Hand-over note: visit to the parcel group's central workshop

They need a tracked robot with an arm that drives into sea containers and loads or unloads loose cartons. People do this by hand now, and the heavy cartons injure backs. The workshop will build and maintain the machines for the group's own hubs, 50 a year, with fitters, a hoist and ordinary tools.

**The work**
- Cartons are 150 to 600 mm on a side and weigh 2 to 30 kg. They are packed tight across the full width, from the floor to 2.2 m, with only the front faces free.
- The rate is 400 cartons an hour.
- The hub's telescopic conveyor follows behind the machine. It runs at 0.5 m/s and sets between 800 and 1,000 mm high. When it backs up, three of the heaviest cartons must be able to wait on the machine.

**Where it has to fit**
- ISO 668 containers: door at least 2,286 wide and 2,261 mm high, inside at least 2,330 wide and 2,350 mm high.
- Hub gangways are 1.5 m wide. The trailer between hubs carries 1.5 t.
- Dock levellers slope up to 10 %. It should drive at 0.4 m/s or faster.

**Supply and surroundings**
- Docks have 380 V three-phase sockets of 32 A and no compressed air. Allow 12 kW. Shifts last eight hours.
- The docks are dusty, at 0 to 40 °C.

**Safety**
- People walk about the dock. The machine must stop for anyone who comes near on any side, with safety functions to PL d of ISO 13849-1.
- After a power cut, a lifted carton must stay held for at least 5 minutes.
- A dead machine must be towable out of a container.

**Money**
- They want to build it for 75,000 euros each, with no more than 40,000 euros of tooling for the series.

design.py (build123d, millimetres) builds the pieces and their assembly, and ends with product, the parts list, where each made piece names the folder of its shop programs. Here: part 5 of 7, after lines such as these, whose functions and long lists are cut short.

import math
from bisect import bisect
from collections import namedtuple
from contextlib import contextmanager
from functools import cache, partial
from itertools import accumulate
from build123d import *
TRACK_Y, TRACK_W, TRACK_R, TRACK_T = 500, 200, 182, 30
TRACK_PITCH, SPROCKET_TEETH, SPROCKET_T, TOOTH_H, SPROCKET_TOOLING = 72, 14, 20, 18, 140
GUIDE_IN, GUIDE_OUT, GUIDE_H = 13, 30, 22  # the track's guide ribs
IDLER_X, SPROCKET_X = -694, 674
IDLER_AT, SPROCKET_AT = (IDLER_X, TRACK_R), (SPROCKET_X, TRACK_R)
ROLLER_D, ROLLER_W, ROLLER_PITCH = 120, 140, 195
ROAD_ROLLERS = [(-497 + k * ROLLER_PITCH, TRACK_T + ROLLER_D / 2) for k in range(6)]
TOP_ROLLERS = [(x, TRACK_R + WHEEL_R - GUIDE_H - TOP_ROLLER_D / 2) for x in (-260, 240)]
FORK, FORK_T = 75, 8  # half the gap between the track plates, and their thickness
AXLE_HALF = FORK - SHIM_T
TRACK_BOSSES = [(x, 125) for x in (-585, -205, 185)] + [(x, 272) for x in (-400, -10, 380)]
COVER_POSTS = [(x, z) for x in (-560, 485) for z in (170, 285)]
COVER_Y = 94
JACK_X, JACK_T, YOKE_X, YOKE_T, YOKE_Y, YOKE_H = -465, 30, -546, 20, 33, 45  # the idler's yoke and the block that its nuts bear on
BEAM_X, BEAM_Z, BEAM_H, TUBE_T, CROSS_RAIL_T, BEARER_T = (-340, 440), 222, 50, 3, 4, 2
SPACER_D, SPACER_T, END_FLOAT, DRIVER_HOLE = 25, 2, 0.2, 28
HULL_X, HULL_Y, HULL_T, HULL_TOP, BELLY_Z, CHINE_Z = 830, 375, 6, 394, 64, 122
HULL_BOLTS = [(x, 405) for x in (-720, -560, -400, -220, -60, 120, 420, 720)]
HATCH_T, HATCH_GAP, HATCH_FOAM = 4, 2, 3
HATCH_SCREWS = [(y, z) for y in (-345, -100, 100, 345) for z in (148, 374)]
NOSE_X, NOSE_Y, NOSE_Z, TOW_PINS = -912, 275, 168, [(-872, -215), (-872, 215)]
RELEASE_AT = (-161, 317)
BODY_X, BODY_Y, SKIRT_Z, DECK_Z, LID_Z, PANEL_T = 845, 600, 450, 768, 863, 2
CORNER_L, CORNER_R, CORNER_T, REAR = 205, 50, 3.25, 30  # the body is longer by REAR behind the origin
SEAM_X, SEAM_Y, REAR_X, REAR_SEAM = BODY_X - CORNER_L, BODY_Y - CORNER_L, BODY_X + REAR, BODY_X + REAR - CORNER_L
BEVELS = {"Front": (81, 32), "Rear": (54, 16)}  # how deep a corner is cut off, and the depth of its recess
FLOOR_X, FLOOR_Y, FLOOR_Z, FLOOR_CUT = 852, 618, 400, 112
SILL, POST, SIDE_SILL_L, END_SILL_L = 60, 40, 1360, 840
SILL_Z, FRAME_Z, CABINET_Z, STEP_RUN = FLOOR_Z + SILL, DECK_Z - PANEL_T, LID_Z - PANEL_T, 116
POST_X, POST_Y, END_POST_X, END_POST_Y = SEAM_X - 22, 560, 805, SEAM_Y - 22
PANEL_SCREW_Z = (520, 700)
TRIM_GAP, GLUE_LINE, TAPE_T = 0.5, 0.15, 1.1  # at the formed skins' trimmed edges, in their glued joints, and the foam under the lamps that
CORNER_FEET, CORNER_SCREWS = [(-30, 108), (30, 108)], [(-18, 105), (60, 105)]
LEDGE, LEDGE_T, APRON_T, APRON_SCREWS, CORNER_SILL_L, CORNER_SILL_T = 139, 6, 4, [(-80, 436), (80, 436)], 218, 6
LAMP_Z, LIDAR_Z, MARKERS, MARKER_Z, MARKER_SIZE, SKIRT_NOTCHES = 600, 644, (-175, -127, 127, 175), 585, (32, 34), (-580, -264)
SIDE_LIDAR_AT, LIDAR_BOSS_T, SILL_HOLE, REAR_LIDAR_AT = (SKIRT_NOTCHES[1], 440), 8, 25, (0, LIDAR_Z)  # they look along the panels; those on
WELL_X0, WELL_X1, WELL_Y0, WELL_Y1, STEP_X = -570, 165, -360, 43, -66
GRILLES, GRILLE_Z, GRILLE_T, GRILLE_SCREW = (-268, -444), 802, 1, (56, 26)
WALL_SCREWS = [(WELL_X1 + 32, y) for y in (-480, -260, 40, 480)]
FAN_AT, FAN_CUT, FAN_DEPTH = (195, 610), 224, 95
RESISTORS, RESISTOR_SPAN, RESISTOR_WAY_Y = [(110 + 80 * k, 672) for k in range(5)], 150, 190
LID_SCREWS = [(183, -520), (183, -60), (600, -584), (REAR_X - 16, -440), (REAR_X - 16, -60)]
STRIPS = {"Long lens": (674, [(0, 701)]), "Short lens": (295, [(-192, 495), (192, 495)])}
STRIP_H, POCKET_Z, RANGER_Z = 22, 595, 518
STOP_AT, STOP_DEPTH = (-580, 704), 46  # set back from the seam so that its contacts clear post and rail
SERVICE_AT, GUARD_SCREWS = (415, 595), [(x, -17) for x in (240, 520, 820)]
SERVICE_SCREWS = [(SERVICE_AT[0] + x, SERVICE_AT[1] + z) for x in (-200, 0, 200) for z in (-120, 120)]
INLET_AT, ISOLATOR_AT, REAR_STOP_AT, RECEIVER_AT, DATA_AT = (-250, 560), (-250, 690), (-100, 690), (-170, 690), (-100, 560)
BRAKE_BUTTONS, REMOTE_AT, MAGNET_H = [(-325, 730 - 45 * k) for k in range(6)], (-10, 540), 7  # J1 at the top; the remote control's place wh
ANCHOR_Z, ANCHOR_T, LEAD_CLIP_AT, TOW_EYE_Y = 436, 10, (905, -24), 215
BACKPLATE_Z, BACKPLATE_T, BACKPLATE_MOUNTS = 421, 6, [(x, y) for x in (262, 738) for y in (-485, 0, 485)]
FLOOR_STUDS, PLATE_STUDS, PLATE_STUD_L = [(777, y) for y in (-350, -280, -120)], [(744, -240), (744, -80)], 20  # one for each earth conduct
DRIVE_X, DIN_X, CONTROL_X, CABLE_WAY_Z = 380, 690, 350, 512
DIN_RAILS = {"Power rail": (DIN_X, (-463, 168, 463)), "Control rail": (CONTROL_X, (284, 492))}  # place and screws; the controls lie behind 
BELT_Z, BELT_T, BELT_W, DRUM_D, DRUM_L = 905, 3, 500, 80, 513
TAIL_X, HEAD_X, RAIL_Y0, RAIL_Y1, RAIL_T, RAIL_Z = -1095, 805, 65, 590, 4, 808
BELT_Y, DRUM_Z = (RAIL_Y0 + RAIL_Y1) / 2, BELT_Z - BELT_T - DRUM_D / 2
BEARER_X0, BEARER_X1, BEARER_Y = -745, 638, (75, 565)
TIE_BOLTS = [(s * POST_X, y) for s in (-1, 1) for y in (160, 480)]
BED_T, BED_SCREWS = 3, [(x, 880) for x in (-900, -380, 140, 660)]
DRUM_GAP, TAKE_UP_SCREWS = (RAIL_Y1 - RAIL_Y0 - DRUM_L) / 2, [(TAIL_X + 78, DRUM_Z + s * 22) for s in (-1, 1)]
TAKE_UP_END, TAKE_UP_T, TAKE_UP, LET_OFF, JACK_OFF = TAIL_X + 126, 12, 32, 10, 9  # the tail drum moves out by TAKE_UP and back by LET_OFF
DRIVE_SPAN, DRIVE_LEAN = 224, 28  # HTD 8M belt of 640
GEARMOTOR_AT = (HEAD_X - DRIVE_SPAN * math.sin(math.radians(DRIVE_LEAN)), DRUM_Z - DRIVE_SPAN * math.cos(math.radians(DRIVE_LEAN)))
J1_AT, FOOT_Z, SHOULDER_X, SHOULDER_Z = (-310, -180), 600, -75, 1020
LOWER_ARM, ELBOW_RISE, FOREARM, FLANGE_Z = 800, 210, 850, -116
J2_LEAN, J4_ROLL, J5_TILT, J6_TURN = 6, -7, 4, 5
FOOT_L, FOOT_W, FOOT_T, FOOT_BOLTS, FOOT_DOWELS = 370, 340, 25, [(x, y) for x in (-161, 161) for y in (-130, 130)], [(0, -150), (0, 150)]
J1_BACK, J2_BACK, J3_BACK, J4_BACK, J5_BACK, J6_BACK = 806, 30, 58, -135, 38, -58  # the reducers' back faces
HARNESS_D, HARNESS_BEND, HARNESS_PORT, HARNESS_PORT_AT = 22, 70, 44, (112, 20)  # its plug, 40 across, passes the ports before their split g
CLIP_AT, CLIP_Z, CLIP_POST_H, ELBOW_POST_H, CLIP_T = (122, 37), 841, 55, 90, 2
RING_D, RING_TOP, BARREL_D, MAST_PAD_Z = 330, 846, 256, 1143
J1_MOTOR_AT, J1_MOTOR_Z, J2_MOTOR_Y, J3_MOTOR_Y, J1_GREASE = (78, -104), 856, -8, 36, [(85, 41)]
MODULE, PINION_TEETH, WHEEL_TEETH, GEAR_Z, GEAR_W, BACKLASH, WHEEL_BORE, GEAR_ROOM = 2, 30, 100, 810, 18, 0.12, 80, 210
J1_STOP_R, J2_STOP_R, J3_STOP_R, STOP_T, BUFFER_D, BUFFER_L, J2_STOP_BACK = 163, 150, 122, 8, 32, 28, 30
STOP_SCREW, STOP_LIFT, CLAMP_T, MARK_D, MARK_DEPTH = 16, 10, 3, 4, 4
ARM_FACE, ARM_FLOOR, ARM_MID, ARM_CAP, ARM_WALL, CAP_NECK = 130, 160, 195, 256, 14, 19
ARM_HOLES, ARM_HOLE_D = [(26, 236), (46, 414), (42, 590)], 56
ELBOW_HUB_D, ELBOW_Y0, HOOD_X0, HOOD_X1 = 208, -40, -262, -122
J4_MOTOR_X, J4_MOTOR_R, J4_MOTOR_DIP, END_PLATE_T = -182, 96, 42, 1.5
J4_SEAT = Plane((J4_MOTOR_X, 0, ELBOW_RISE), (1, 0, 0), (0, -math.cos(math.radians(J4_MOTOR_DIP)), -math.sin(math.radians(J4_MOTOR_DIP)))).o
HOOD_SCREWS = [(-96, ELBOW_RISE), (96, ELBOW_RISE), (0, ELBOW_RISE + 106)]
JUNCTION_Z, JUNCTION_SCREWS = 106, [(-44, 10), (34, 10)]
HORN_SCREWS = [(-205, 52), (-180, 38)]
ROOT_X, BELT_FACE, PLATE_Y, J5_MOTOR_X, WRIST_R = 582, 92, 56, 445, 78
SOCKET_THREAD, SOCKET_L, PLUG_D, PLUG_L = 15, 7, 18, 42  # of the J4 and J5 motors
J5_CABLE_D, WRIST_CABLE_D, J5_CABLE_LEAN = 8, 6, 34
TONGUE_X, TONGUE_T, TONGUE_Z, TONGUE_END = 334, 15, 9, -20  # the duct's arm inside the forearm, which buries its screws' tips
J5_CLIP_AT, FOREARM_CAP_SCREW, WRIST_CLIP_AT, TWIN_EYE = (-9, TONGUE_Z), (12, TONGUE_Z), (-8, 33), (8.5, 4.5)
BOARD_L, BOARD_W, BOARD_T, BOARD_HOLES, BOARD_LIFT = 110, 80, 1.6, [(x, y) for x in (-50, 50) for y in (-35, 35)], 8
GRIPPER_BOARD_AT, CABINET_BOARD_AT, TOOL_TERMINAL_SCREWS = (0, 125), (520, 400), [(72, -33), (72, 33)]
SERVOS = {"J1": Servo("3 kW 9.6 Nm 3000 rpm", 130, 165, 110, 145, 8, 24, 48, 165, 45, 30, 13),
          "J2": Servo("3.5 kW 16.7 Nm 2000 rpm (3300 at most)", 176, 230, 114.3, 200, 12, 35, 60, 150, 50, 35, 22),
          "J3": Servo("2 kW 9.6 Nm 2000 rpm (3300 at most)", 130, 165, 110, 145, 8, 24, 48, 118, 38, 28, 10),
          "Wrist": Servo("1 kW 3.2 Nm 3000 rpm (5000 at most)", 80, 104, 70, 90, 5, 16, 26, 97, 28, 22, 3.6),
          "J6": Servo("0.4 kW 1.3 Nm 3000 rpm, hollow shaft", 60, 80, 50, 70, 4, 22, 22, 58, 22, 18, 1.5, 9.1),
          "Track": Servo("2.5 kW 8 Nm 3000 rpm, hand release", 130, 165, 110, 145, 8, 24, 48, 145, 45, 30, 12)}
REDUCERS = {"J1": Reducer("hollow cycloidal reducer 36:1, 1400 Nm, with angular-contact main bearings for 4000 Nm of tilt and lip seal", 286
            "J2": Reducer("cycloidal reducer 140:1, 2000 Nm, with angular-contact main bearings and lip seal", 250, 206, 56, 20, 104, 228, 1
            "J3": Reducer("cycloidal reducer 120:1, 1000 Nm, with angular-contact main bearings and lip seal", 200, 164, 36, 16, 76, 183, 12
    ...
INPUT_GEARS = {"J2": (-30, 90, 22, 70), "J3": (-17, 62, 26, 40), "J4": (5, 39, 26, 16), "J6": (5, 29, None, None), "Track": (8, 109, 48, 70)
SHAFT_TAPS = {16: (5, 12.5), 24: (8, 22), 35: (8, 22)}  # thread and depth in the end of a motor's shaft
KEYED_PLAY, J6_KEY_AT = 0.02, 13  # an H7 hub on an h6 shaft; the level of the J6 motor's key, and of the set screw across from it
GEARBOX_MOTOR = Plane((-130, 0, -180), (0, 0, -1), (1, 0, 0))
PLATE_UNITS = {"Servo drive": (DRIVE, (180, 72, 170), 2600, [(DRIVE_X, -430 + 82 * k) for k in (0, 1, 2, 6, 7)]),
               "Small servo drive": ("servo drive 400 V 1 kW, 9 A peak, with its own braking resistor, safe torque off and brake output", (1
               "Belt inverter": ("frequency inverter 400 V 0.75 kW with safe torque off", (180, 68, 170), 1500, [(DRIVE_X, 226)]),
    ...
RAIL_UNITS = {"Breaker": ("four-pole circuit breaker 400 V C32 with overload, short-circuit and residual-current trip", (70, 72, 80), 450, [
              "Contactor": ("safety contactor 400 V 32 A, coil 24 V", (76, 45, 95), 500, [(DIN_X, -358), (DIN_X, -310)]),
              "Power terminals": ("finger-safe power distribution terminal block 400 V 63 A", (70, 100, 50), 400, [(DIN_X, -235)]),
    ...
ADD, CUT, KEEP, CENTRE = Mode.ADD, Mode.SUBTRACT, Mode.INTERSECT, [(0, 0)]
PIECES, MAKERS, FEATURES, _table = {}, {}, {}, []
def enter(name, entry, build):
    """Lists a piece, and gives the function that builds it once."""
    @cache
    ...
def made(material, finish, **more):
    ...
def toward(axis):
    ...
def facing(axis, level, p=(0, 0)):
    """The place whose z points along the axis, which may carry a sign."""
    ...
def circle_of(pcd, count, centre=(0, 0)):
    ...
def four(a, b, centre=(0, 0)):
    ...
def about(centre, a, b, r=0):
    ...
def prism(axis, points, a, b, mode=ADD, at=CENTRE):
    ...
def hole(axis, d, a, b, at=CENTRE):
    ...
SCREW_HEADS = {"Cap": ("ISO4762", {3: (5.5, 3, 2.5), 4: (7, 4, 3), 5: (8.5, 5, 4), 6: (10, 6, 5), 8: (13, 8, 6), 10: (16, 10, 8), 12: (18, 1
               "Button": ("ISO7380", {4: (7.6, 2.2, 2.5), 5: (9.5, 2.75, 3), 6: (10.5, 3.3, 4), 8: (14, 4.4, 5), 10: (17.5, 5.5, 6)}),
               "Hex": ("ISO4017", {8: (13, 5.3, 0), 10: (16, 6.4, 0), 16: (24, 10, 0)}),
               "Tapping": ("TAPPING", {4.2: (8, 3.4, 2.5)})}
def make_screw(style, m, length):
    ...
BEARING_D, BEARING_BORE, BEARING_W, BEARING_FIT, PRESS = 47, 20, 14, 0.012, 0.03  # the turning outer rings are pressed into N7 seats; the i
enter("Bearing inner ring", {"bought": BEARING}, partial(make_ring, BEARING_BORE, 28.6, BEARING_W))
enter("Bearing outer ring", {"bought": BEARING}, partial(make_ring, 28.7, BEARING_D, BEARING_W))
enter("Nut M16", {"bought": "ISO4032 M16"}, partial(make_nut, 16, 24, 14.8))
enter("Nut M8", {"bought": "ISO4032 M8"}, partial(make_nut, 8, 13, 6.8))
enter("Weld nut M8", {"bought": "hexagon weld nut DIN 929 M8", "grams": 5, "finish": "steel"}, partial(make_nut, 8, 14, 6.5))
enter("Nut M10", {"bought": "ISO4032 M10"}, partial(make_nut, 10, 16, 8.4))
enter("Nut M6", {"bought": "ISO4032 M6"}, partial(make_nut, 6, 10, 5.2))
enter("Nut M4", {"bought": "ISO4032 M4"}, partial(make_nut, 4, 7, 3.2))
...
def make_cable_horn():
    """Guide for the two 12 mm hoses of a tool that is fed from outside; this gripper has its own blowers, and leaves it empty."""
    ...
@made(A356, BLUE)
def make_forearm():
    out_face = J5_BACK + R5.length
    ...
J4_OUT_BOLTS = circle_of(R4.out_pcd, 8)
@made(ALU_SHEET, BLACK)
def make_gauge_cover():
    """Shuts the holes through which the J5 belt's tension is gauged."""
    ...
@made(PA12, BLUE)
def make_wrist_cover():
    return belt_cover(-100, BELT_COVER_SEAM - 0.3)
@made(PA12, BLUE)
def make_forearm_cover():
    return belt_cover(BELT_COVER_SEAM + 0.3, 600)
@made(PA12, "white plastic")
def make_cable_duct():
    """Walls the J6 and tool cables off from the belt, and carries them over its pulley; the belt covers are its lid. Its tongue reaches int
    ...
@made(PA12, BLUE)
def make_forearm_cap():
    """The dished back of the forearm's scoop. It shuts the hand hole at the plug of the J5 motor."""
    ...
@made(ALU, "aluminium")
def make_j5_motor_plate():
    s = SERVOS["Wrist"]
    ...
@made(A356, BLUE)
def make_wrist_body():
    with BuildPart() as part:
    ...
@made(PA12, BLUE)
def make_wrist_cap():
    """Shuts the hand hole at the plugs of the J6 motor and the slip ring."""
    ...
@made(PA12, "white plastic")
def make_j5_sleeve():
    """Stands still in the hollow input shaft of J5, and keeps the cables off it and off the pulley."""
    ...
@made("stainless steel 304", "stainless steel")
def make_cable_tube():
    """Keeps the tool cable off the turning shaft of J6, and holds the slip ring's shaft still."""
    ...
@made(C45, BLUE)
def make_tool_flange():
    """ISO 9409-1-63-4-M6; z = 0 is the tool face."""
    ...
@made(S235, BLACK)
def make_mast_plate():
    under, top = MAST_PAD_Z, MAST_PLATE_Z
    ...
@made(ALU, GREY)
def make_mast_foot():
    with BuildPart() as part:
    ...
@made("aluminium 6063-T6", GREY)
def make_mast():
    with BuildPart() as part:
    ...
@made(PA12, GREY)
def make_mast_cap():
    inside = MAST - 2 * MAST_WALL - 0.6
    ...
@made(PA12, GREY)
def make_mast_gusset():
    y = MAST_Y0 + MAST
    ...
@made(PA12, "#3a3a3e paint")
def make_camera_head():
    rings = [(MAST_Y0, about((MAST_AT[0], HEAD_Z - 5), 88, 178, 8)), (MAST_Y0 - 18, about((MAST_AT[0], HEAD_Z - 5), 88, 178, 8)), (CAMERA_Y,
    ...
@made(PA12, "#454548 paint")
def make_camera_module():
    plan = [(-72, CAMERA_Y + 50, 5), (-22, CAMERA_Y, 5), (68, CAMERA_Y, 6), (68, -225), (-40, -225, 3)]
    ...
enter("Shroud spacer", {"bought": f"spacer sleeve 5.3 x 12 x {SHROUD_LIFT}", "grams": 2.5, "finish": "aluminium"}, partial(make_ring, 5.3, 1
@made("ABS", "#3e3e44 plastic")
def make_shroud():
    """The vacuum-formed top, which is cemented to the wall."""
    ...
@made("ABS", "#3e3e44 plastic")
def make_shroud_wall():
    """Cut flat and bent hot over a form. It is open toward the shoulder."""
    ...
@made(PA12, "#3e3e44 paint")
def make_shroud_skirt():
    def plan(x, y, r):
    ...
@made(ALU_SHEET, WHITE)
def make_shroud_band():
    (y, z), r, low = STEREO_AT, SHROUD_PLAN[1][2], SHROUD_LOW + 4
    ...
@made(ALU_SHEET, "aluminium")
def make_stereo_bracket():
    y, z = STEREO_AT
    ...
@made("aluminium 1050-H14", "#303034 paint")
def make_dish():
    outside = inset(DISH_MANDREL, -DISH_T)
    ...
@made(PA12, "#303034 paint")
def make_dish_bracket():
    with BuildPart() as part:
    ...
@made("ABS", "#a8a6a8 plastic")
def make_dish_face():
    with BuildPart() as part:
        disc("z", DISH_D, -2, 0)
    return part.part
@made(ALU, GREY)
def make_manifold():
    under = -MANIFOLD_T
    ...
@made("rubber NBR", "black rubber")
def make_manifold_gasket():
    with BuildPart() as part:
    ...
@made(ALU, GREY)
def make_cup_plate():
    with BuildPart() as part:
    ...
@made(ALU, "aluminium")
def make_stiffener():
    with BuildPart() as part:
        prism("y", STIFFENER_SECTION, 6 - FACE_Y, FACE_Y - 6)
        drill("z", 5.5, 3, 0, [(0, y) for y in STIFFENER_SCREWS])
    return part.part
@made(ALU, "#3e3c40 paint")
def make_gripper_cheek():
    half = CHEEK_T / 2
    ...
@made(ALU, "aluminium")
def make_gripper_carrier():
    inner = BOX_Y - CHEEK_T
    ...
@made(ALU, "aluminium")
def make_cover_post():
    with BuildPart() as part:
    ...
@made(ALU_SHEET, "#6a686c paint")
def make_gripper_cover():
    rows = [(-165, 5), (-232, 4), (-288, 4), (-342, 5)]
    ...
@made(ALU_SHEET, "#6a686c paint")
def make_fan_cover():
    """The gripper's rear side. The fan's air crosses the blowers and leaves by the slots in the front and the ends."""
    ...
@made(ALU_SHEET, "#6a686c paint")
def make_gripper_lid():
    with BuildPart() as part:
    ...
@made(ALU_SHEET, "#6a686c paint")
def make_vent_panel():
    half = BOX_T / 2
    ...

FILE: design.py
@made("FR4", "green plastic")
def make_output_board():
    with BuildPart() as part:
        prism("z", about((0, 0), BOARD_L, BOARD_W), 0, BOARD_T)
        hole("z", 3.2, 0, BOARD_T, BOARD_HOLES)
    return part.part


# ================================================================ Places, bodies and order of assembly
HERE = Location()
TURRET = Pos(*J1_AT)
ARM = TURRET * Pos(SHOULDER_X, 0, SHOULDER_Z) * Rot(0, J2_LEAN, 0)
ELBOW = ARM * Pos(0, 0, LOWER_ARM) * Rot(0, -J2_LEAN, 0)
FORE = ELBOW * Pos(-FOREARM, 0, ELBOW_RISE) * Rot(J4_ROLL, 0, 0)
WRIST = FORE * Rot(0, J5_TILT, 0)
TOOL = WRIST * Rot(0, 0, J6_TURN)
FRAMES = {"chassis": HERE, "turret": TURRET, "lower arm": ARM, "elbow": ELBOW, "forearm": FORE, "wrist": WRIST, "tool": TOOL}
HALF_TURN = Pos(REAR, 0, 0) * Rot(0, 0, 180)

places, bodies, joins, joints, couples, drives, order = {}, {"chassis": []}, [], [], [], [], []
bench = {"steps": order, "body": "chassis", "frame": HERE}


def work_on(body_name, frame=None):
    bench.update(body=body_name, frame=FRAMES[body_name] if frame is None else frame)


def point(frame, p):
    return [round(v, 4) for v in (frame * Pos(*p)).position]


def direction(frame, way):
    return [round(v, 6) for v in (frame * Pos(*way)).position - frame.position]


def copy_of(name, place, body_name=None):
    places.setdefault(name, []).append(bench["frame"] * place)
    copy = f"{name}-{len(places[name])}"
    bodies.setdefault(body_name or bench["body"], []).append(copy)
    return copy


def step(copies, way, travel):
    """way: the axis that the copies come from; a list of moves from their place outward; or None for a belt, which is laid on."""
    move = {"in_place": "wound"} if way is None else {"path": way} if isinstance(way, list) else {"from": direction(bench["frame"], toward(way)), "travel": travel}
    bench["steps"].append({"put": list(copies), **(move if bench["steps"] else {})})


def put(name, spots=HERE, way="+z", travel=120, on=None, **fixed):
    """Puts copies of a piece in one step. weld=, press=, glue= and the like name what they are joined to."""
    copies = [copy_of(name, place, on) for place in (spots if isinstance(spots, list) else [spots])]
    step(copies, way, travel)
    for kind, others in fixed.items():
        joins.extend([copy, other, kind] for copy in copies for other in (others if isinstance(others, list) else [others]))
    return copies if isinstance(spots, list) else copies[0]


def put_unit(parts, place, way, travel=120):
    """The parts of one bought unit, each on its body."""
    copies = [copy_of(name, place, body_name) for name, body_name in parts]
    step(copies, way, travel)
    return copies


@contextmanager
def aside(name, way, travel=0):
    """A group that is built on the bench and then fitted as one."""
    outer, frame, bench["steps"] = bench["steps"], bench["frame"], []
    yield
    outer.append({"group": name, "steps": bench["steps"]})
    bench.update(steps=outer, frame=frame)
    step(["@" + name], way, travel)

def screws(style, m, length, axis, level, spots, frame=HERE, on=None, travel=0):
    """Screws whose heads bear at a level, and are driven from the side that the axis points to.
    Cap screws are of class 12.9. Each metric screw has a locking patch, which also seals the manifold's tapped holes."""
    size = f"{m}x{length}" if style == "Tapping" else f"M{m}x{length}"
    name = f"{style} screw {size}"
    if name not in PIECES:
        enter(name, {"bought": f"{SCREW_HEADS[style][0]} {size}", "finish": "blackened steel" if style != "Tapping" else "zinc steel"}, partial(make_screw, style, m, length))
    return put(name, [frame * facing(axis, level, p) for p in spots], Plane(frame * facing(axis, level)), travel or length + 2, on)


def hinge(name, parent, child, place, **more):
    frame = bench["frame"] * place
    joints.append({"name": name, "type": "hinge", "on": parent, "moves": child, "at": point(frame, (0, 0, 0)), "axis": direction(frame, (0, 0, 1)), **more})


def behind(place):
    return Plane(place * Rot(180, 0, 0))


def panel_device(name, place, wall):
    """A 22 mm unit from outside, and its nut from inside."""
    copy = put(name, place, Plane(place), 60)
    put("Panel nut", place * Pos(0, 0, -wall - 5), behind(place), PANEL_DEVICES[name][4] - wall + 1)
    return copy


def fit_motor(size, place, rotor, travel=70):
    return put_unit([(f"{size} motor {word}", rotor if word == "rotor" else None) for word in ("stator", "rotor", "brake", "encoder")], place, behind(place), travel)


def motor_screws(size, place, length):
    s = SERVOS[size]
    screws("Cap", s.screw, length, "-z", -flange_of(s), circle_of(s.pcd, 4), place)


def fit_plug(axis, travel):
    socket = plug_of(SERVOS["Wrist"])
    place = MOTORS[axis] * facing("+x", socket.X - SOCKET_L, (0, socket.Z))
    put("Motor plug", place, Plane(place), travel)


def fit_input_gear(key, place, rotor):
    """It slides onto the key by hand, so no press force goes through the motor's bearings. A screw draws it against the shaft's tip; on a hollow shaft a set screw holds it."""
    shaft, (_, end, _, draw_screw) = SERVOS.get(key, SERVOS["Wrist"]).shaft, INPUT_GEARS[key]
    gear = put(f"{key} reducer input", place, Plane(place), 60, on=rotor)
    if draw_screw:
        m = SHAFT_TAPS[shaft][0]
        screws("Cap", m, draw_screw, "+z", end - m - 1, CENTRE, place, on=rotor)
    else:
        set_screw(place, J6_KEY_AT, shaft, rotor)
    return gear


def fit_reducer(key, place, output, way, rotor=None):
    """rotor: the body of an input shaft that comes fitted."""
    parts = [(f"{key} reducer case", None), (f"{key} reducer output", output)] + [(f"{key} reducer input", rotor)] * bool(rotor)
    if key not in LIP_SEALS:
        return put_unit(parts, place, way, 150)
    with aside(f"{key} reducer", way, 110):
        copies = put_unit(parts, place, way)
        put(f"{key} O-ring", place * Pos(0, 0, REDUCERS[key].seat - 8), behind(place))
    return copies


def geared(joint, rotor, carrier, place, reducer, ratio, case_turns=False):
    hinge(rotor, carrier, rotor, place)
    couples.append({"follows": rotor, "drive": joint, "ratio": ratio, "between": [reducer[2], reducer[0 if case_turns else 1]], "unit": True})


def driven(joint, motor, rated, peak, speed):
    """rated: the motor's torque x the ratio x an efficiency of 0.75 to 0.87."""
    drives.append({"joint": joint, "by": motor[:2], "rated": rated, "peak": peak, "speed": speed, "brake": len(motor) > 2})


def fit_bearings(place, half, wheel, spacer_name, wheel_body):
    for end, hub in zip((place, place * Rot(180, 0, 0)), wheel):
        _, outer = put_unit([("Bearing inner ring", None), ("Bearing outer ring", wheel_body)], end * Pos(0, 0, half - BEARING_W), Plane(end), 70)
        joins.append([outer, hub, "press"])
        put(spacer_name, end * Pos(0, 0, half + END_FLOAT), Plane(end), 50)


def rivet_nuts(m, host, axis, level, spots, frame=HERE):
    put(f"Rivet nut M{m}", [frame * facing(axis, level, p) for p in spots], Plane(frame * facing(axis, level)), 20, crimp=host)


def earth_stud(sheet):
    face = STRAPS[sheet][0]
    put("Earth stud", facing(*face), face[0], 20, weld=sheet)


def plug_tube(name, tube, axis, ends, p):
    for sign, level in zip("-+", ends):
        put(name, facing(sign + axis, level, p), sign + axis, 30, press=tube)


def set_screw(place, level, bore, body_name):
    radial = place * facing("-x", -bore / 2 - 5, (0, level))
    put("Set screw M5x5", radial, Plane(radial), 40, on=body_name)


def fit_clip(place, name="Cable clip", travel=30):
    put(name, place, Plane(place), travel)
    screws(*CLIPS[name].screw, "+z", CLIP_T, CENTRE, place, travel=travel)


def fit_twin_clip(place, screw_length):
    put("Twin clip", place, Plane(place), 40)
    screws("Button", 4, screw_length, "+z", CLIP_T, CENTRE, place)


def fit_board(frame, level, at):
    spots = four(*BOARD_HOLES[0], at)
    put("Board spacer", [frame * Pos(*p, level) for p in spots], travel=20)
    put("Output board", frame * Pos(*at, level + BOARD_LIFT), travel=40)
    screws("Cap", 3, 6, "+z", level + BOARD_LIFT + BOARD_T, spots, frame)


def fit_wheel(mid, name, spacer_name, half, p, wheel_body, way):
    """A wheel on its axle between the track plates. half: how far out its ball bearings sit, if it has any."""
    place = facing("-y", mid, p)
    with aside(wheel_body, way, 220):
        wheel = put(name, place, on=wheel_body)
        put("Wheel axle", place, "-y", 160)
        if half:
            fit_bearings(place, half, (wheel, wheel), spacer_name, wheel_body)
    put("Axle shim", [place * Pos(0, 0, z) for z in (-FORK, AXLE_HALF)], way, 220)
    screws("Hex", 10, 25, "+y", mid + FORK + FORK_T, [p])
    screws("Hex", 10, 25, "-y", mid - FORK - FORK_T, [p])
    hinge(wheel_body, "chassis", wheel_body, place)
    return wheel_body, wheel


def build_crawler():
    belly = put("Hull belly")
    for side, name, out in ((-1, "Hull side left", "-y"), (1, "Hull side right", "+y")):
        with aside(name.lower(), out, 120):
            wall = put(name)
            put("Weld nut M8", [facing("-z", HULL_TOP - HULL_T, (x, side * y)) for x, y in HULL_BOLTS], "-z", 20, weld=wall)
        joins.append([wall, belly, "weld"])
    gearbox = REDUCERS["Track"]
    for side, word, out, inward in ((-1, "left", "-y", "+y"), (1, "right", "+y", "-y")):
        mid, sprocket_body, rotor = side * TRACK_Y, f"{word} sprocket", f"{word} track rotor"
        place = facing(out, side * (HULL_Y - HULL_T), SPROCKET_AT)
        motor_place = place * GEARBOX_MOTOR.location
        with aside(f"{word} track drive", inward, 140):
            reducer = fit_reducer("Track", place, sprocket_body, inward)
            with aside(f"{word} track motor", behind(motor_place), 120):
                motor = fit_motor("Track", motor_place, rotor)
                reducer.append(fit_input_gear("Track", motor_place, rotor))
            motor_screws("Track", motor_place, 25)
        screws("Cap", 10, 20, out, side * HULL_Y, circle_of(gearbox.pcd, gearbox.count, SPROCKET_AT))
        sprocket = put("Sprocket", facing(out, mid, SPROCKET_AT), out, on=sprocket_body)
        screws("Cap", 12, 40, out, mid + side * SPROCKET_T / 2, circle_of(gearbox.out_pcd, 8, SPROCKET_AT), on=sprocket_body)
        hinge(f"{word} track", "chassis", sprocket_body, facing("-y", mid, SPROCKET_AT))
        geared(f"{word} track", rotor, "chassis", motor_place, reducer, 90 * side)
        driven(f"{word} track", motor, 620, 900, 180)
        with aside(f"{word} track frame", out, 250):
            beam = put("Track beam", Pos(0, mid, BEAM_Z))
            plates = [put("Track plate", Pos(0, mid + s * (FORK + FORK_T / 2) - FORK_T / 2, 0), "+y" if s > 0 else "-y", weld=beam) for s in (-side, side)]
            put("Track boss", [facing(inward, mid - side * (FORK + FORK_T), p) for p in TRACK_BOSSES], inward, weld=plates[0])
            put("Cover standoff", [facing(out, mid + side * (FORK + FORK_T), p) for p in COVER_POSTS], out, weld=plates[1])
            put("Jack block", Pos(JACK_X, mid, TRACK_R), travel=160, weld=plates)
            with aside(f"{word} yoke", "-x", 260):
                bridge = put("Yoke bridge", Pos(YOKE_X, mid, TRACK_R))
                put("Yoke leg", [Pos(IDLER_X, mid + s * (YOKE_Y + FORK_T / 2), TRACK_R) for s in (-1, 1)], "-x", weld=bridge)
            put("Nut M16", [facing(way, x, (mid, TRACK_R)) for way, x in (("-x", JACK_X), ("+x", JACK_X + JACK_T))], travel=160)
            screws("Hex", 16, 150, "+x", YOKE_X + 150, [(mid, TRACK_R)])
            plug_tube("Beam plug", beam, "x", BEAM_X, (mid, BEAM_Z))
            wheels = [("Road roller", "Roller spacer", ROLLER_W / 2, p, f"{word} roller {k + 1}", "-z") for k, p in enumerate(ROAD_ROLLERS)]
            last = wheels.pop()  # straddles the sprocket
            wheels += [("Top roller", None, 0, p, f"{word} top roller {k + 1}", "+z") for k, p in enumerate(TOP_ROLLERS)]
            running = dict(fit_wheel(mid, *wheel) for wheel in wheels + [("Idler", "Idler spacer", GUIDE_OUT, IDLER_AT, f"{word} idler", "-x")])
        screws("Cap", 16, 50, inward, side * (HULL_Y - HULL_T), TRACK_BOSSES)
        running.update([fit_wheel(mid, *last)])
        put("Hull plug", facing(inward, side * (HULL_Y - HULL_T), ROAD_ROLLERS[-1]), inward, 20, press=f"Hull side {word}-1")
        track = put("Track", Pos(IDLER_X, mid, TRACK_R), None)
        couples.extend({"follows": name, "drive": f"{word} track", "between": [wheel, sprocket], "belt": track} for name, wheel in running.items())
        put("Track cover", Pos(0, mid + side * (COVER_Y + 1), 0), out)
        screws("Button", 8, 12, out, mid + side * (COVER_Y + 2), COVER_POSTS)
    for s, out in ((-1, "-x"), (1, "+x")):
        put("Hatch gasket", Rot(0, 0, 90 + 90 * s), out)
        put("Gasket spacer", [facing(out, s * HULL_X, p) for p in HATCH_SCREWS], out)
    with aside("hatch", "-x", 120):
        hatch = put("Hatch")
        nose = put("Nose", way="-x", weld=hatch)
        for s in (-1, 1):
            put("Nose cheek", Pos(0, s * (NOSE_Y - 2), 0), "+y" if s > 0 else "-y", weld=[nose, hatch])
        put("Towing pin", [Pos(*p, NOSE_Z) for p in TOW_PINS], "-z", weld=nose)
        panel_device("Release switch", facing("-x", HATCH_X, RELEASE_AT), HATCH_T)
    with aside("rear hatch", "+x", 120):
        put("Hatch", Rot(0, 0, 180))
        panel_device("Blanking plug", Rot(0, 0, 180) * facing("-x", HATCH_X, RELEASE_AT), HATCH_T)
    screws("Button", 6, 12, "-x", HATCH_X, HATCH_SCREWS)
    screws("Button", 6, 12, "+x", -HATCH_X, HATCH_SCREWS)


def build_frame():
    sill_z, rail_z = FLOOR_Z + SILL / 2, FRAME_Z - POST / 2
    with aside("deck frame", "+z", 200):
        floor = put("Floor")
        sides = put("Side sill", [Pos(REAR / 2, s * (POST_Y - 10), sill_z) * Rot(0, 0, 90) for s in (-1, 1)], weld=floor)
        ends = put("End sill", [Pos(x, 0, sill_z) for x in (10 - END_POST_X, END_POST_X + REAR - 10)], weld=floor)
        cross = put("Cross sill", Pos(WALL_SCREWS[0][0], 0, sill_z), weld=[floor, *sides])
        put("Corner sill", list(CORNERS.values()), weld=floor)
        put("Lead anchor", way="+x", weld=ends[1])
        put("Towing eye", [Pos(0, s * TOW_EYE_Y, 0) for s in (-1, 1)], "+x", weld=ends[1])
        ribs = put("Pedestal rib", [Pos(J1_AT[0] + s * RIB_AT, 0, 0) for s in (-1, 1)], weld=[floor, *sides])
        webs = put("Pedestal web", [TURRET * Pos(0, s * RIB_AT, 0) for s in (-1, 1)], weld=ribs)
        plate = put("Pedestal plate", TURRET * Pos(0, 0, FOOT_Z), weld=ribs + webs)
        posts = {(i, k): put("Post", Pos(i * POST_X + REAR * (i > 0), k * POST_Y, 0) * Rot(0, 0, 90 - 90 * i), weld=sides[k > 0]) for i in (-1, 1) for k in (-1, 1)}
        end_posts = {(i, k): put("Post", Pos(i * END_POST_X + REAR * (i > 0), k * END_POST_Y, 0) * Rot(0, 0, 90 * k), weld=ends[i > 0]) for i in (-1, 1) for k in (-1, 1)}
        rails = [put("Side rail", Pos(0, s * POST_Y, rail_z), weld=[posts[-1, s], posts[1, s]]) for s in (-1, 1)]
        ties = [put("Cross rail", Pos(s * POST_X, 0, rail_z), weld=to) for s, to in ((-1, [posts[-1, -1], posts[-1, 1]]), (1, rails))]
        put("Front rail", Pos(-END_POST_X, 0, rail_z), weld=[end_posts[-1, -1], end_posts[-1, 1]])
        put("Corner foot", [Pos(*p, FLOOR_Z) for p in FEET], weld=floor)
        for _, face, member in STRAPS.values():
            put("Earth stud", facing(*face), face[0], 80, weld=member)
        put("Earth stud", [Pos(*p, FLOOR_Z) for p in FLOOR_STUDS], travel=80, weld=floor)
        for sill_copy, lidar in zip(sides, SIDE_LIDARS):
            put("Lidar boss", lidar, Plane(lidar), 20, weld=sill_copy)
        for post, place in zip([*posts.values(), *end_posts.values()], places["Post"]):
            rivet_nuts(6, post, "+x", POST / 2, [(0, z) for z in PANEL_SCREW_Z], place)
        rivet_nuts(6, cross, "+z", SILL_Z, WALL_SCREWS)
        for tie, spots in zip(ties, (TIE_BOLTS[:2], TIE_BOLTS[2:])):
            rivet_nuts(8, tie, "+z", FRAME_Z, spots)
    for s in (-1, 1):
        screws("Cap", 8, 20, "+z", FLOOR_Z, [(x, s * y) for x, y in HULL_BOLTS])
    for sill_copy, lidar in zip(sides, SIDE_LIDARS):
        inner = behind(lidar).offset(LIDAR_BOSS_T + SILL)
        put("Sill grommet", inner.location, inner, 20, snap=sill_copy)
        put("Lidar", lidar, Plane(lidar), 60)
    put("Pedestal bush", TURRET * Pos(0, 0, FOOT_Z), press=plate)
    put("Post plug", Pos(POST_X + REAR, -POST_Y, FRAME_Z), press=posts[1, -1])
    put("Foot dowel", [TURRET * Pos(*p, FOOT_Z - 22) for p in FOOT_DOWELS], press=plate)
    for (a, b), name in zip(zip(FLOOR_PLAN, FLOOR_PLAN[1:] + FLOOR_PLAN[:1]), ["Corner bumper", "Side bumper", "Corner bumper", "End bumper"] * 2):
        place = Pos((a[0] + b[0]) / 2, (a[1] + b[1]) / 2, FLOOR_Z - 3) * Rot(0, 0, math.degrees(math.atan2(a[1] - b[1], a[0] - b[0])))
        shift = (BUMPERS["side"] + BUMPER_SEAM) / 2
        for piece, x in ((name, -shift), (name + " mirrored", shift)) if name == "Side bumper" else ((name, 0),):
            put(piece, place * Pos(x, 0, 0), Plane(place * Rot(-90, 0, 0)), 40, glue=floor)


def build_electrics():
    put("Rubber mount", [Pos(*p, FLOOR_Z) for p in BACKPLATE_MOUNTS], travel=20)
    with aside("backplate", [[0, 0, 52], [-200, 0, 0], [0, -1200, 0]]):
        plate = put("Backplate")
        put("Backplate earth stud", [Pos(*p, BACKPLATE_Z - BACKPLATE_T) for p in PLATE_STUDS], "-z", 30, press=plate)
        put("Toothed washer", [Pos(*p, BACKPLATE_Z) for p in PLATE_STUDS], travel=20)
        put("Nut M6", [Pos(*p, BACKPLATE_Z + TOOTHED_T) for p in PLATE_STUDS], travel=20)
        for name, (_, size, _, spots) in PLATE_UNITS.items():
            put(name, [Pos(*p, BACKPLATE_Z) for p in spots], travel=200)
            screws("Cap", 5, 10, "+z", BACKPLATE_Z + 3, [p for at in spots for p in feet_of(size, at)], travel=200)
        for rail_name, (x, holes) in DIN_RAILS.items():
            rail = put(rail_name, Pos(x, 0, BACKPLATE_Z), travel=200)
            screws("Button", 5, 8, "+z", BACKPLATE_Z + 1, [(x, y) for y in holes], travel=200)
            for name, (_, _, _, spots) in RAIL_UNITS.items():
                if spots[0][0] == x:
                    put(name, [Pos(*p, BACKPLATE_Z) for p in spots], travel=200, snap=rail)
        fit_board(HERE, BACKPLATE_Z, CABINET_BOARD_AT)
    screws("Button", 6, 12, "+z", BACKPLATE_Z, BACKPLATE_MOUNTS)


def clinch(panel, axis, level, spots):
    put("Clinch nut", [facing(axis, level, p) for p in spots], axis, 10, press=panel)


def stop_button(place):
    put("Stop legend", place, Plane(place), 20)
    put("Stop button", place * Pos(0, 0, 1.5), Plane(place), 60)
    put("Stop contacts", place * Pos(0, 0, -PANEL_T), behind(place), 20)


def build_body():
    put("Well liner", travel=300)
    screws("Button", 6, 12, "+z", FOOT_Z + PANEL_T, four(*LINER_SCREWS[0], J1_AT))
    with aside("well wall", "+z", 420):
        wall = put("Well wall")
        earth_stud(wall)
        clinch(wall, "-z", CABINET_Z - PANEL_T, LID_SCREWS[:2])
        clinch(wall, "+x", WELL_X1 + PANEL_T, RESISTOR_SCREWS)
        put("Edge trim", [Pos(WELL_X1, *p) for p in WALL_WAYS], "-x", 20, glue=wall)
        put("Fan grille", [facing("-x", WELL_X1, (y, GRILLE_Z)) for y in GRILLES], "-x")
        screws("Button", 4, 8, "-x", WELL_X1 - GRILLE_T, GRILLE_SCREWS)
        put("Nut M4", [facing("+x", WELL_X1 + PANEL_T, p) for p in GRILLE_SCREWS], "+x", 10)
        put("Braking resistor", [facing("-x", WELL_X1, p) * Rot(0, 0, 90) for p in RESISTORS], "-x")
        screws("Cap", 5, 10, "-x", WELL_X1 - 4, RESISTOR_SCREWS)
    screws("Button", 6, 16, "+z", SILL_Z + PANEL_T, WALL_SCREWS)
    put("Cable grip", Pos(WELL_X1 + PANEL_T, J1_AT[1], CABLE_WAY_Z) * Rot(0, 90, 0), "+x", 20, press=wall)
    with aside("deck", "+z", 200):
        deck = put("Deck")
        earth_stud(deck)
        back = put("Cabinet back", weld=deck)
        put("Lid ledge", way="-x", weld=back)
        clinch(deck, "-z", FRAME_Z, GUARD_SCREWS)
    with aside("front panel", "-x", 150):
        panel = put("Front panel")
        earth_stud(panel)
        put("Radar pocket", way="+x", weld=panel)
        put("Radar", way="+x")
        screws("Button", 4, 8, "-x", POCKET_X - PANEL_T, RADAR_SCREWS)
        for name, (_, spots) in STRIPS.items():
            for p in spots:
                bar = put(name.replace("lens", "light bar"), facing("+x", PANEL_T - BODY_X, p), "+x", glue=panel)
                put(name, facing("-x", PANEL_T - BODY_X, p), "-x", glue=bar)
        panel_device("Range sensor", facing("-x", -BODY_X, (0, RANGER_Z)), PANEL_T)
    with aside("rear panel", "+x", 150):
        panel = put("Rear panel", HALF_TURN)
        earth_stud(panel)
        clinch(panel, "-x", REAR_X - PANEL_T, four(32, 32, INLET_AT))
        put("Power inlet", facing("+x", REAR_X, INLET_AT), "+x")
        screws("Button", 5, 12, "+x", REAR_X + 6, four(32, 32, INLET_AT))
        panel_device("Isolator", facing("+x", REAR_X, ISOLATOR_AT), PANEL_T)
        panel_device("Data socket", facing("+x", REAR_X, DATA_AT), PANEL_T)
        panel_device("Radio receiver", facing("+x", REAR_X, RECEIVER_AT), PANEL_T)
        panel_device("Lidar", facing("+x", REAR_X, REAR_LIDAR_AT), PANEL_T)
        for p in BRAKE_BUTTONS:
            panel_device("Brake button", facing("+x", REAR_X, p), PANEL_T)
        stop_button(facing("+x", REAR_X, REAR_STOP_AT))
        put("Filter fan", facing("+x", REAR_X, FAN_AT), "+x")
        screws("Button", 4, 16, "+x", REAR_X + 6, FAN_SCREWS)
        put("Nut M4", [facing("-x", REAR_X - PANEL_T, p) for p in FAN_SCREWS], "-x", 20)
    with aside("left panel", "-y", 150):
        panel = put("Left panel")
        put("Wall wing", Pos(WELL_X1 + PANEL_T / 2, 0, 0) * Rot(0, 0, 180), "+y", weld=panel)
        earth_stud(panel)
        clinch(panel, "-z", CABINET_Z - PANEL_T, LID_SCREWS[2:3])
        stop_button(facing("-y", -BODY_Y, STOP_AT))
    with aside("right panel", "+y", 150):
        panel = put("Right panel", HALF_TURN)
        put("Wall wing", Pos(WELL_X1 + PANEL_T / 2, 0, 0), "-y", weld=panel)
        earth_stud(panel)
        clinch(panel, "-y", BODY_Y - PANEL_T, SERVICE_SCREWS)
        stop_button(facing("+y", BODY_Y, STOP_AT))
    with aside("service cover", "+y", 60):
        earth_stud(put("Service cover"))
    screws("Button", 5, 10, "+y", BODY_Y + PANEL_T, SERVICE_SCREWS)
    for s, sign in ((-1, "-"), (1, "+")):
        screws("Button", 6, 16, sign + "x", s * SEAM_X + REAR * (s > 0), [(y, z) for y in (-POST_Y, POST_Y) for z in PANEL_SCREW_Z])
        screws("Button", 6, 16, sign + "y", s * SEAM_Y, [(x, z) for x in (-END_POST_X, END_POST_X + REAR) for z in PANEL_SCREW_Z])
    for k, ((end, side), place) in enumerate(CORNERS.items()):
        face = recess_of(end, side)
        with aside(f"corner {k + 1}", Plane(face), 200):
            shell = put(f"{end} corner", place)
            ledges = put(f"{end} ledge", [place * Pos(0, 0, z) for z in (SKIRT_Z, FRAME_Z - LEDGE_T)], behind(face), glue=shell)
            put("Corner apron", place, behind(face), glue=ledges[0])
            put("Threaded insert", [place * Pos(*p, FRAME_Z) for p in CORNER_SCREWS], travel=10, press=ledges[1])
            panel_device("Lidar", face * Pos(0, LIDAR_Z, 0), CORNER_T)
            if end == "Front":
                put("Corner light", face * Pos(0, LAMP_Z, -CORNER_T - 8), behind(face), 40, glue=shell)
                put("Corner lens", face * Pos(0, LAMP_Z, 1.5) * Rot(0, 90 + 90 * side, 0), Plane(face), 40, glue=shell)
            for marker in MARKER_FACES * (end == "Rear"):
                outward = Plane(place * marker.location).offset(GLUE_LINE)
                pad = put("Marker pad", outward.location, outward, 20, glue=shell)
                put("Marker lamp", outward.offset(TAPE_T).location, outward, 20, glue=pad)
        screws("Button", 5, 12, "-y", LEDGE - APRON_T, APRON_SCREWS, place)
    screws("Button", 4, 8, "+z", DECK_Z, DECK_SCREWS)
    fit_clip(Pos(*LEAD_CLIP_AT, ANCHOR_Z))
    with aside("remote control", "+x", 40):
        stowed = facing("+x", REAR_X + MAGNET_H, REMOTE_AT)
        put("Remote control", stowed)
        put("Holding magnet", stowed, "-x", 20, magnet="Rear panel-1")


def recess_of(end, side):
    return CORNERS[end, side] * facing("-y", sum(BEVELS[end]))


def build_conveyor():
    sides = ((RAIL_Y0, -1, "-y"), (RAIL_Y1, 1, "+y"))
    head, tail, motor_place = facing("-y", BELT_Y, (HEAD_X, DRUM_Z)), facing("-y", BELT_Y, (TAIL_X, DRUM_Z)), facing("-y", RAIL_Y0, GEARMOTOR_AT)
    with aside("conveyor", [[0, 0, 2], [0, 62, 0], [0, 0, 300]]):
        front = put("Bearer front")
        bearers = put("Bearer", [Pos(0, y, (DECK_Z + RAIL_Z) / 2) for y in BEARER_Y], "+x", weld=front)
        put("Bearer tie", [Pos(s * POST_X, 0, DECK_Z) for s in (-1, 1)], "-z", weld=bearers)
        rails = [put(name, Pos(0, y, 0), weld=bearer) for name, y, bearer in zip(("Inner rail", "Outer rail"), (RAIL_Y0, RAIL_Y1), bearers)]
        plate = put("Gearmotor plate", Pos(GEARMOTOR_AT[0], RAIL_Y0, GEARMOTOR_AT[1]), "-y", weld=rails[0])
        put("Gearmotor roof", way="+x", travel=240, weld=plate)
        for (y, s, out), rail in zip(sides, rails):
            put("Take up block", Pos(TAKE_UP_END + LET_OFF + 10, y + s * 10, DRUM_Z) * Rot(90 + 90 * s, 0, 0), out, weld=rail)
            put("Bearing stud", [facing(out, y, p) for p in HEAD_BOLTS], "-y" if s > 0 else "+y", 32, press=rail)
            rivet_nuts(8, rail, out, y, TAKE_UP_SCREWS)
        for y, bearer in zip(BEARER_Y, bearers):
            put("Bearer plug", facing("+x", BEARER_X1, (y, (DECK_Z + RAIL_Z) / 2)), [[9, 0, 0], [0, 620 - y, 0]], press=bearer)
        with aside("head drum", "+z", 120):
            tube = put("Drum tube", head, on="head drum")
            ends = [put("Head drum end" if s < 0 else "Idle drum end", facing(out, BELT_Y + s * DRUM_L / 2, (HEAD_X, DRUM_Z)), out, on="head drum", weld=tube) for _, s, out in sides]
        for y, s, out in sides:
            place = facing(out, y, (HEAD_X, DRUM_Z))
            housing, _ = put_unit([("Flange bearing housing", None), ("Flange bearing insert", "head drum")], place, out)
            put("Set screw M5x5", place * facing("+x", 15, (0, SET_SCREW_Z)), "+x", 10, on="head drum")
            put("Nut M10", [facing(out, y + s * 11, p) for p in HEAD_BOLTS], out, 30)
        put("Bearing cap", place, "+y", 30, press=housing)
        put("Drum key", places["Head drum end"][0], "+x", 20, on="head drum", press=ends[0])
        motor = put_unit([("Belt gearmotor", None), ("Belt gearmotor shaft", "belt motor")], motor_place, "+y")
        screws("Cap", 8, 20, "+z", 6, circle_of(GEARMOTOR_PCD, 4), motor_place)
        pulleys = [put("Drum pulley", facing("-y", RAIL_Y0 - 32, p), "-y", 40, on=name) for p, name in (((HEAD_X, DRUM_Z), "head drum"), (GEARMOTOR_AT, "belt motor"))]
        for place, name in zip(places["Drum pulley"], ("head drum", "belt motor")):
            set_screw(place, DRUM_PULLEY.width / 2, 20, name)
        toothed = put("Drum belt", Pos(GEARMOTOR_AT[0], RAIL_Y0 - 32 - DRUM_PULLEY.width / 2, GEARMOTOR_AT[1]) * Rot(0, DRIVE_LEAN - 90, 0), None)
    screws("Cap", 8, 25, "+z", DECK_Z + 6, TIE_BOLTS)
    with aside("slider bed", "+z", 100):
        bed = put("Slider bed")
        clinch(bed, "+y", RAIL_Y0 + RAIL_T + BED_T, BED_SCREWS)
        clinch(bed, "-y", RAIL_Y1 - RAIL_T - BED_T, BED_SCREWS)
    for y, s, out in sides:
        screws("Button", 5, 10, out, y, BED_SCREWS)
        with aside(f"take-up {out}", out, 280):
            slide = put("Take up plate", Pos(0, y + s * TAKE_UP_T / 2, 0))
            put("Nip guard", Pos(TAIL_X, (y + BELT_Y) / 2 + s, DRUM_Z), "-y" if s > 0 else "+y", weld=slide)
        screws("Button", 8, 25, out, y + s * TAKE_UP_T, TAKE_UP_SCREWS)
        put("Nut M8", facing("+x", TAKE_UP_END + LET_OFF + 18, (y + s * JACK_OFF, DRUM_Z)), "+x", 60)
        screws("Hex", 8, 70, "+x", TAKE_UP_END + 70, [(y + s * JACK_OFF, DRUM_Z)])
    with aside("tail drum", "-x", 120):
        idle = put("Drum tube", tail, on="tail drum")
        ends = [put("Tail drum end", facing(out, BELT_Y + s * DRUM_L / 2, (TAIL_X, DRUM_Z)), out, on="tail drum", weld=idle) for _, s, out in sides]
        put("Tail axle", tail, "-y", 540)
        put("Distance tube", tail * Pos(0, 0, BEARING_W - DRUM_L / 2), "-y", 540)
        fit_bearings(tail, DRUM_L / 2, ends, "Tail spacer", "tail drum")
    for y, s, out in sides:
        screws("Hex", 10, 25, out, y + s * TAKE_UP_T, [(TAIL_X, DRUM_Z)])
    with aside("belt guard", "+z", 160):
        guard = put("Belt guard")
        put("Guard front", way="-x", weld=guard)
        with aside("guard end", "+x", 60):
            clinch(put("Guard end"), "+y", PANEL_T, GUARD_END_SCREWS)
        screws("Button", 5, 8, "-y", -PANEL_T, GUARD_END_SCREWS)
    screws("Button", 5, 10, "+z", DECK_Z + PANEL_T, GUARD_SCREWS, travel=160)
    belt = put("Conveyor belt", Pos(TAIL_X, BELT_Y, DRUM_Z), None)
    hinge("belt", "chassis", "belt motor", motor_place)
    hinge("head drum", "chassis", "head drum", head)
    hinge("tail drum", "chassis", "tail drum", tail)
    couples.append({"follows": "head drum", "drive": "belt", "between": pulleys, "belt": toothed})
    couples.append({"follows": "tail drum", "drive": "head drum", "between": [idle, tube], "belt": belt})
    driven("belt", motor, 25, 40, 700)

def clamp_reducer(key, place, length):
    """The stop ring and the screws on a cycloidal reducer's flange, and the plug of its grease outlet."""
    r, drain = REDUCERS[key], place * drain_of(key).location
    put(f"{key} stop ring", place * Pos(0, 0, r.seat + r.thick), Plane(place), 60)
    screws("Cap", r.screw, length, "+z", r.seat + r.thick + STOP_T, circle_of(r.pcd, r.count), place)
    put("Drain plug", drain, Plane(drain), 12)


# Where the motors stand on their links; a motor's socket points along its own x.
MOTORS = {"J1": facing("-z", J1_MOTOR_Z, J1_MOTOR_AT) * Rot(0, 0, 90), "J2": facing("+y", J2_MOTOR_Y, SHOULDER), "J3": facing("+y", J3_MOTOR_Y),
          "J4": J4_SEAT.location * Rot(180, 0, 0), "J5": facing("+y", BELT_FACE, (J5_MOTOR_X, 0)) * Rot(0, 0, 180), "J6": facing("-z", J6_BACK) * Rot(0, 0, 90)}
HARNESS_CLIP = Pos(*CLIP_AT, CLIP_Z + CLIP_POST_H) * Rot(0, 0, 180)
ELBOW_CLIP = Pos(*JUNCTION_SCREWS[0], JUNCTION_Z + 4 + ELBOW_POST_H) * Rot(0, 0, 180)
J5_CLIP = facing("-x", TONGUE_X, J5_CLIP_AT) * Rot(0, 0, 180 - J5_CABLE_LEAN)
SCOOP_WAY = 200  # from the duct's arm to the outside, through the forearm's scoop


def build_turret():
    work_on("turret")
    place = facing("-z", J1_BACK)
    mesh = math.degrees(math.atan2(J1_MOTOR_AT[1], J1_MOTOR_AT[0]))
    with aside("column", "+z", 400):
        turret = put("Turret")
        put("J1 lip seal", Pos(0, 0, GEAR_Z + GEAR_W + 4), "-z", press=turret)
        put("Grease nipple", Pos(*J1_GREASE[0], RING_TOP - 3), travel=20)
        put("Clip post", Pos(*CLIP_AT, CLIP_Z), travel=20)
        fit_clip(HARNESS_CLIP)
        with aside("J1 gear unit", "-z", 120):
            reducer = fit_reducer("J1", place, "chassis", "-z")
            with aside("J1 centre gear", "+z", 100):  # the reducer's centre gear comes loose, and stands on the anvil while the wheel is shrunk on
                reducer.append(put("J1 reducer input", Rot(0, 0, mesh) * place, on="J1 input"))
                wheel = put("J1 wheel", Pos(0, 0, GEAR_Z) * Rot(0, 0, mesh), on="J1 input", press=reducer[2])
        clamp_reducer("J1", place, 45)
        work_on("chassis", TURRET)
        with aside("arm base", "-z", 60):
            put("Arm base")
            put("Stop buffer", Pos(J1_STOP_R, 0, BASE_TOP))
            screws("Cap", STOP_SCREW, 35, "+z", BASE_TOP + STOP_LIFT, [(J1_STOP_R, 0)])
        screws("Cap", 12, 45, "-z", BASE_ROOF, circle_of(R1.out_pcd, 8))
    screws("Cap", 16, 50, "+z", FOOT_Z + FOOT_T, FOOT_BOLTS, travel=300)
    work_on("turret")
    pinion_place = Pos(*J1_MOTOR_AT, 0) * Rot(0, 0, mesh + 180 + 180 / PINION_TEETH)
    put("J1 motor O-ring", Pos(*J1_MOTOR_AT, J1_MOTOR_Z - 4), travel=320)
    with aside("J1 motor", "+z", 320):
        motor = fit_motor("J1", MOTORS["J1"], "J1 rotor")
        places["J1 motor rotor"][0] = TURRET * pinion_place * facing("-z", J1_MOTOR_Z)
        pinion = put("J1 pinion", pinion_place * Pos(0, 0, GEAR_Z), "-z", on="J1 rotor")
        set_screw(pinion_place * Pos(0, 0, GEAR_Z), GEAR_W + 9, SERVOS["J1"].shaft, "J1 rotor")
    motor_screws("J1", MOTORS["J1"], 25)
    hinge("J1", "chassis", "turret", Pos(0, 0, RING_Z), range=RANGES["J1"])
    geared("J1", "J1 input", "turret", Pos(0, 0, J1_BACK), reducer, -36)
    hinge("J1 rotor", "turret", "J1 rotor", Pos(*J1_MOTOR_AT, J1_MOTOR_Z))
    couples.append({"follows": "J1 rotor", "drive": "J1 input", "ratio": -WHEEL_TEETH / PINION_TEETH, "between": [pinion, wheel]})
    driven("J1", motor, 920, 2450, 150)

    place = facing("+y", J2_BACK, SHOULDER)
    put("J2 lip seal", facing("-y", J2_BACK - 10, SHOULDER), "-y", 60, press=turret)
    reducer = fit_reducer("J2", place, "lower arm", "+y")
    clamp_reducer("J2", place, 45)
    with aside("J2 motor", "-y", 140):
        motor = fit_motor("J2", MOTORS["J2"], "J2 rotor")
        reducer.append(fit_input_gear("J2", place, "J2 rotor"))
    motor_screws("J2", MOTORS["J2"], 35)
    hinge("J2", "turret", "lower arm", facing("+y", J2_SEAT, SHOULDER), range=RANGES["J2"])
    geared("J2", "J2 rotor", "turret", MOTORS["J2"], reducer, 140)
    driven("J2", motor, 1980, 3500, 130)
    places["J2 reducer output"][0] = ARM * facing("+y", J2_BACK)


def build_lower_arm():
    work_on("lower arm")
    with aside("lower arm", "+y", 100):
        arm = put("Lower arm")
        put("Core plug", [facing("-y", ARM_FACE + 36, p) for p in ARM_HOLES], "-y", 50, glue=arm)
        put("Grease nipple", [facing("+y", ARM_FLOOR, hub.at) for hub in HUBS], "+y")
        put("Harness grommet", facing("+x", HARNESS_PORT_AT[0], (ARM_MID, HARNESS_PORT_AT[1])), "+x", 20, press=arm)
        put("Hub O-ring", [facing("+y", ARM_FACE + 4.75, hub.at) for hub in HUBS], "-y")
        put("Stop buffer", [facing("-y", ARM_FACE, p) for p in BUFFERS], "-y")
        screws("Cap", STOP_SCREW, 35, "-y", ARM_FACE - STOP_LIFT, BUFFERS)
    put("Shoulder clamp ring", facing("+y", ARM_FLOOR), "+y")
    screws("Cap", 12, 45, "+y", ARM_FLOOR + CLAMP_T, circle_of(R2.out_pcd, 8))


def build_elbow():
    work_on("elbow")
    place = facing("+y", J3_BACK)
    with aside("elbow", [[0, -40, 0], [0, 0, 400]]):
        housing = put("Elbow housing")
        put("J3 lip seal", facing("-y", J3_BACK - 6), "-y", press=housing)
        reducer = fit_reducer("J3", place, "lower arm", "+y")
        clamp_reducer("J3", place, 40)
        with aside("J3 motor", "-y", 170):
            motor = fit_motor("J3", MOTORS["J3"], "J3 rotor")
            reducer.append(fit_input_gear("J3", place, "J3 rotor"))
        motor_screws("J3", MOTORS["J3"], 25)
        put("J3 motor cap", way="-y")
        screws("Button", 4, 10, "-z", -length_of(SERVOS["J3"]) - 3, cap_screws_of(SERVOS["J3"]), MOTORS["J3"])
        put("Cable horn", way="-x")
        screws("Tapping", 4.2, 32, "+y", NECK_Y1, HORN_SCREWS)
    places["J3 reducer output"][0] = ARM * Pos(0, 0, LOWER_ARM) * place
    hinge("J3", "lower arm", "elbow", facing("+y", J3_SEAT), range=RANGES["J3"])
    geared("J3", "J3 rotor", "elbow", MOTORS["J3"], reducer, -120)
    driven("J3", motor, 975, 1600, 150)
    work_on("lower arm")
    put("Elbow clamp ring", facing("+y", ARM_FLOOR, HUBS[1].at), "+y")
    screws("Cap", 10, 45, "+y", ARM_FLOOR + CLAMP_T, circle_of(R3.out_pcd, 8, HUBS[1].at))
    for name, hub in zip(("Shoulder cap", "Elbow cap"), HUBS):
        cap = put(name, facing("+y", ARM_CAP, hub.at), "+y", 30)
        screws("Button", 4, 10, "+y", ARM_CAP + 4, circle_of(hub.opening + 14, 4, hub.at))
    put("Harness grommet", facing("+y", ARM_CAP + CAP_NECK, HUBS[1].at), "+y", 20, press=cap)

    work_on("elbow")
    place = Plane((J4_BACK, *J4_AT), J4_SEAT.z_dir, (-1, 0, 0)).location
    reducer = put_unit([("J4 reducer case", None), ("J4 reducer output", "forearm")], place, "+x", 170)
    places["J4 reducer output"][0] = FORE * facing("-x", FOREARM + J4_BACK)
    screws("Cap", 6, 20, "+x", J4_BACK, J4_BOLTS)
    with aside("J4 motor", J4_SEAT, 70):
        motor = fit_motor("Wrist", MOTORS["J4"], "J4 rotor")
        reducer.append(fit_input_gear("J4", MOTORS["J4"], "J4 rotor"))
    motor_screws("Wrist", MOTORS["J4"], 16)
    put("J4 motor cover", J4_SEAT.location, J4_SEAT, 160)
    cover_end = J4_SEAT.offset(length_of(SERVOS["Wrist"]) + 3)
    put("J4 end plate", cover_end.location, J4_SEAT, 20)
    screws("Button", 4, 12, cover_end, END_PLATE_T, cap_screws_of(SERVOS["Wrist"]))
    fit_plug("J4", 60)
    hinge("J4", "elbow", "forearm", facing("+x", -200, J4_AT), range=RANGES["J4"])
    geared("J4", "J4 rotor", "elbow", MOTORS["J4"], reducer, 120)
    driven("J4", motor, 280, 450, 230)
    put("Junction box", Pos(-5, JUNCTION_SCREWS[0][1], JUNCTION_Z))
    screws("Cap", 5, 12, "+z", JUNCTION_Z + 4, JUNCTION_SCREWS[1:])
    work_on("forearm")
    put("Forearm", way="-x", travel=40)
    screws("Cap", 8, 120, "+x", FOREARM + J4_BACK - 31, J4_OUT_BOLTS)
    work_on("elbow")
    put("Hood cover", Pos(HOOD_X1, *J4_AT), "+x", 30)
    screws("Button", 4, 10, "+x", HOOD_X1 + 4, HOOD_SCREWS)
    put("Elbow clip post", Pos(*JUNCTION_SCREWS[0], JUNCTION_Z + 4), travel=20)
    fit_clip(ELBOW_CLIP, "Bundle clip")
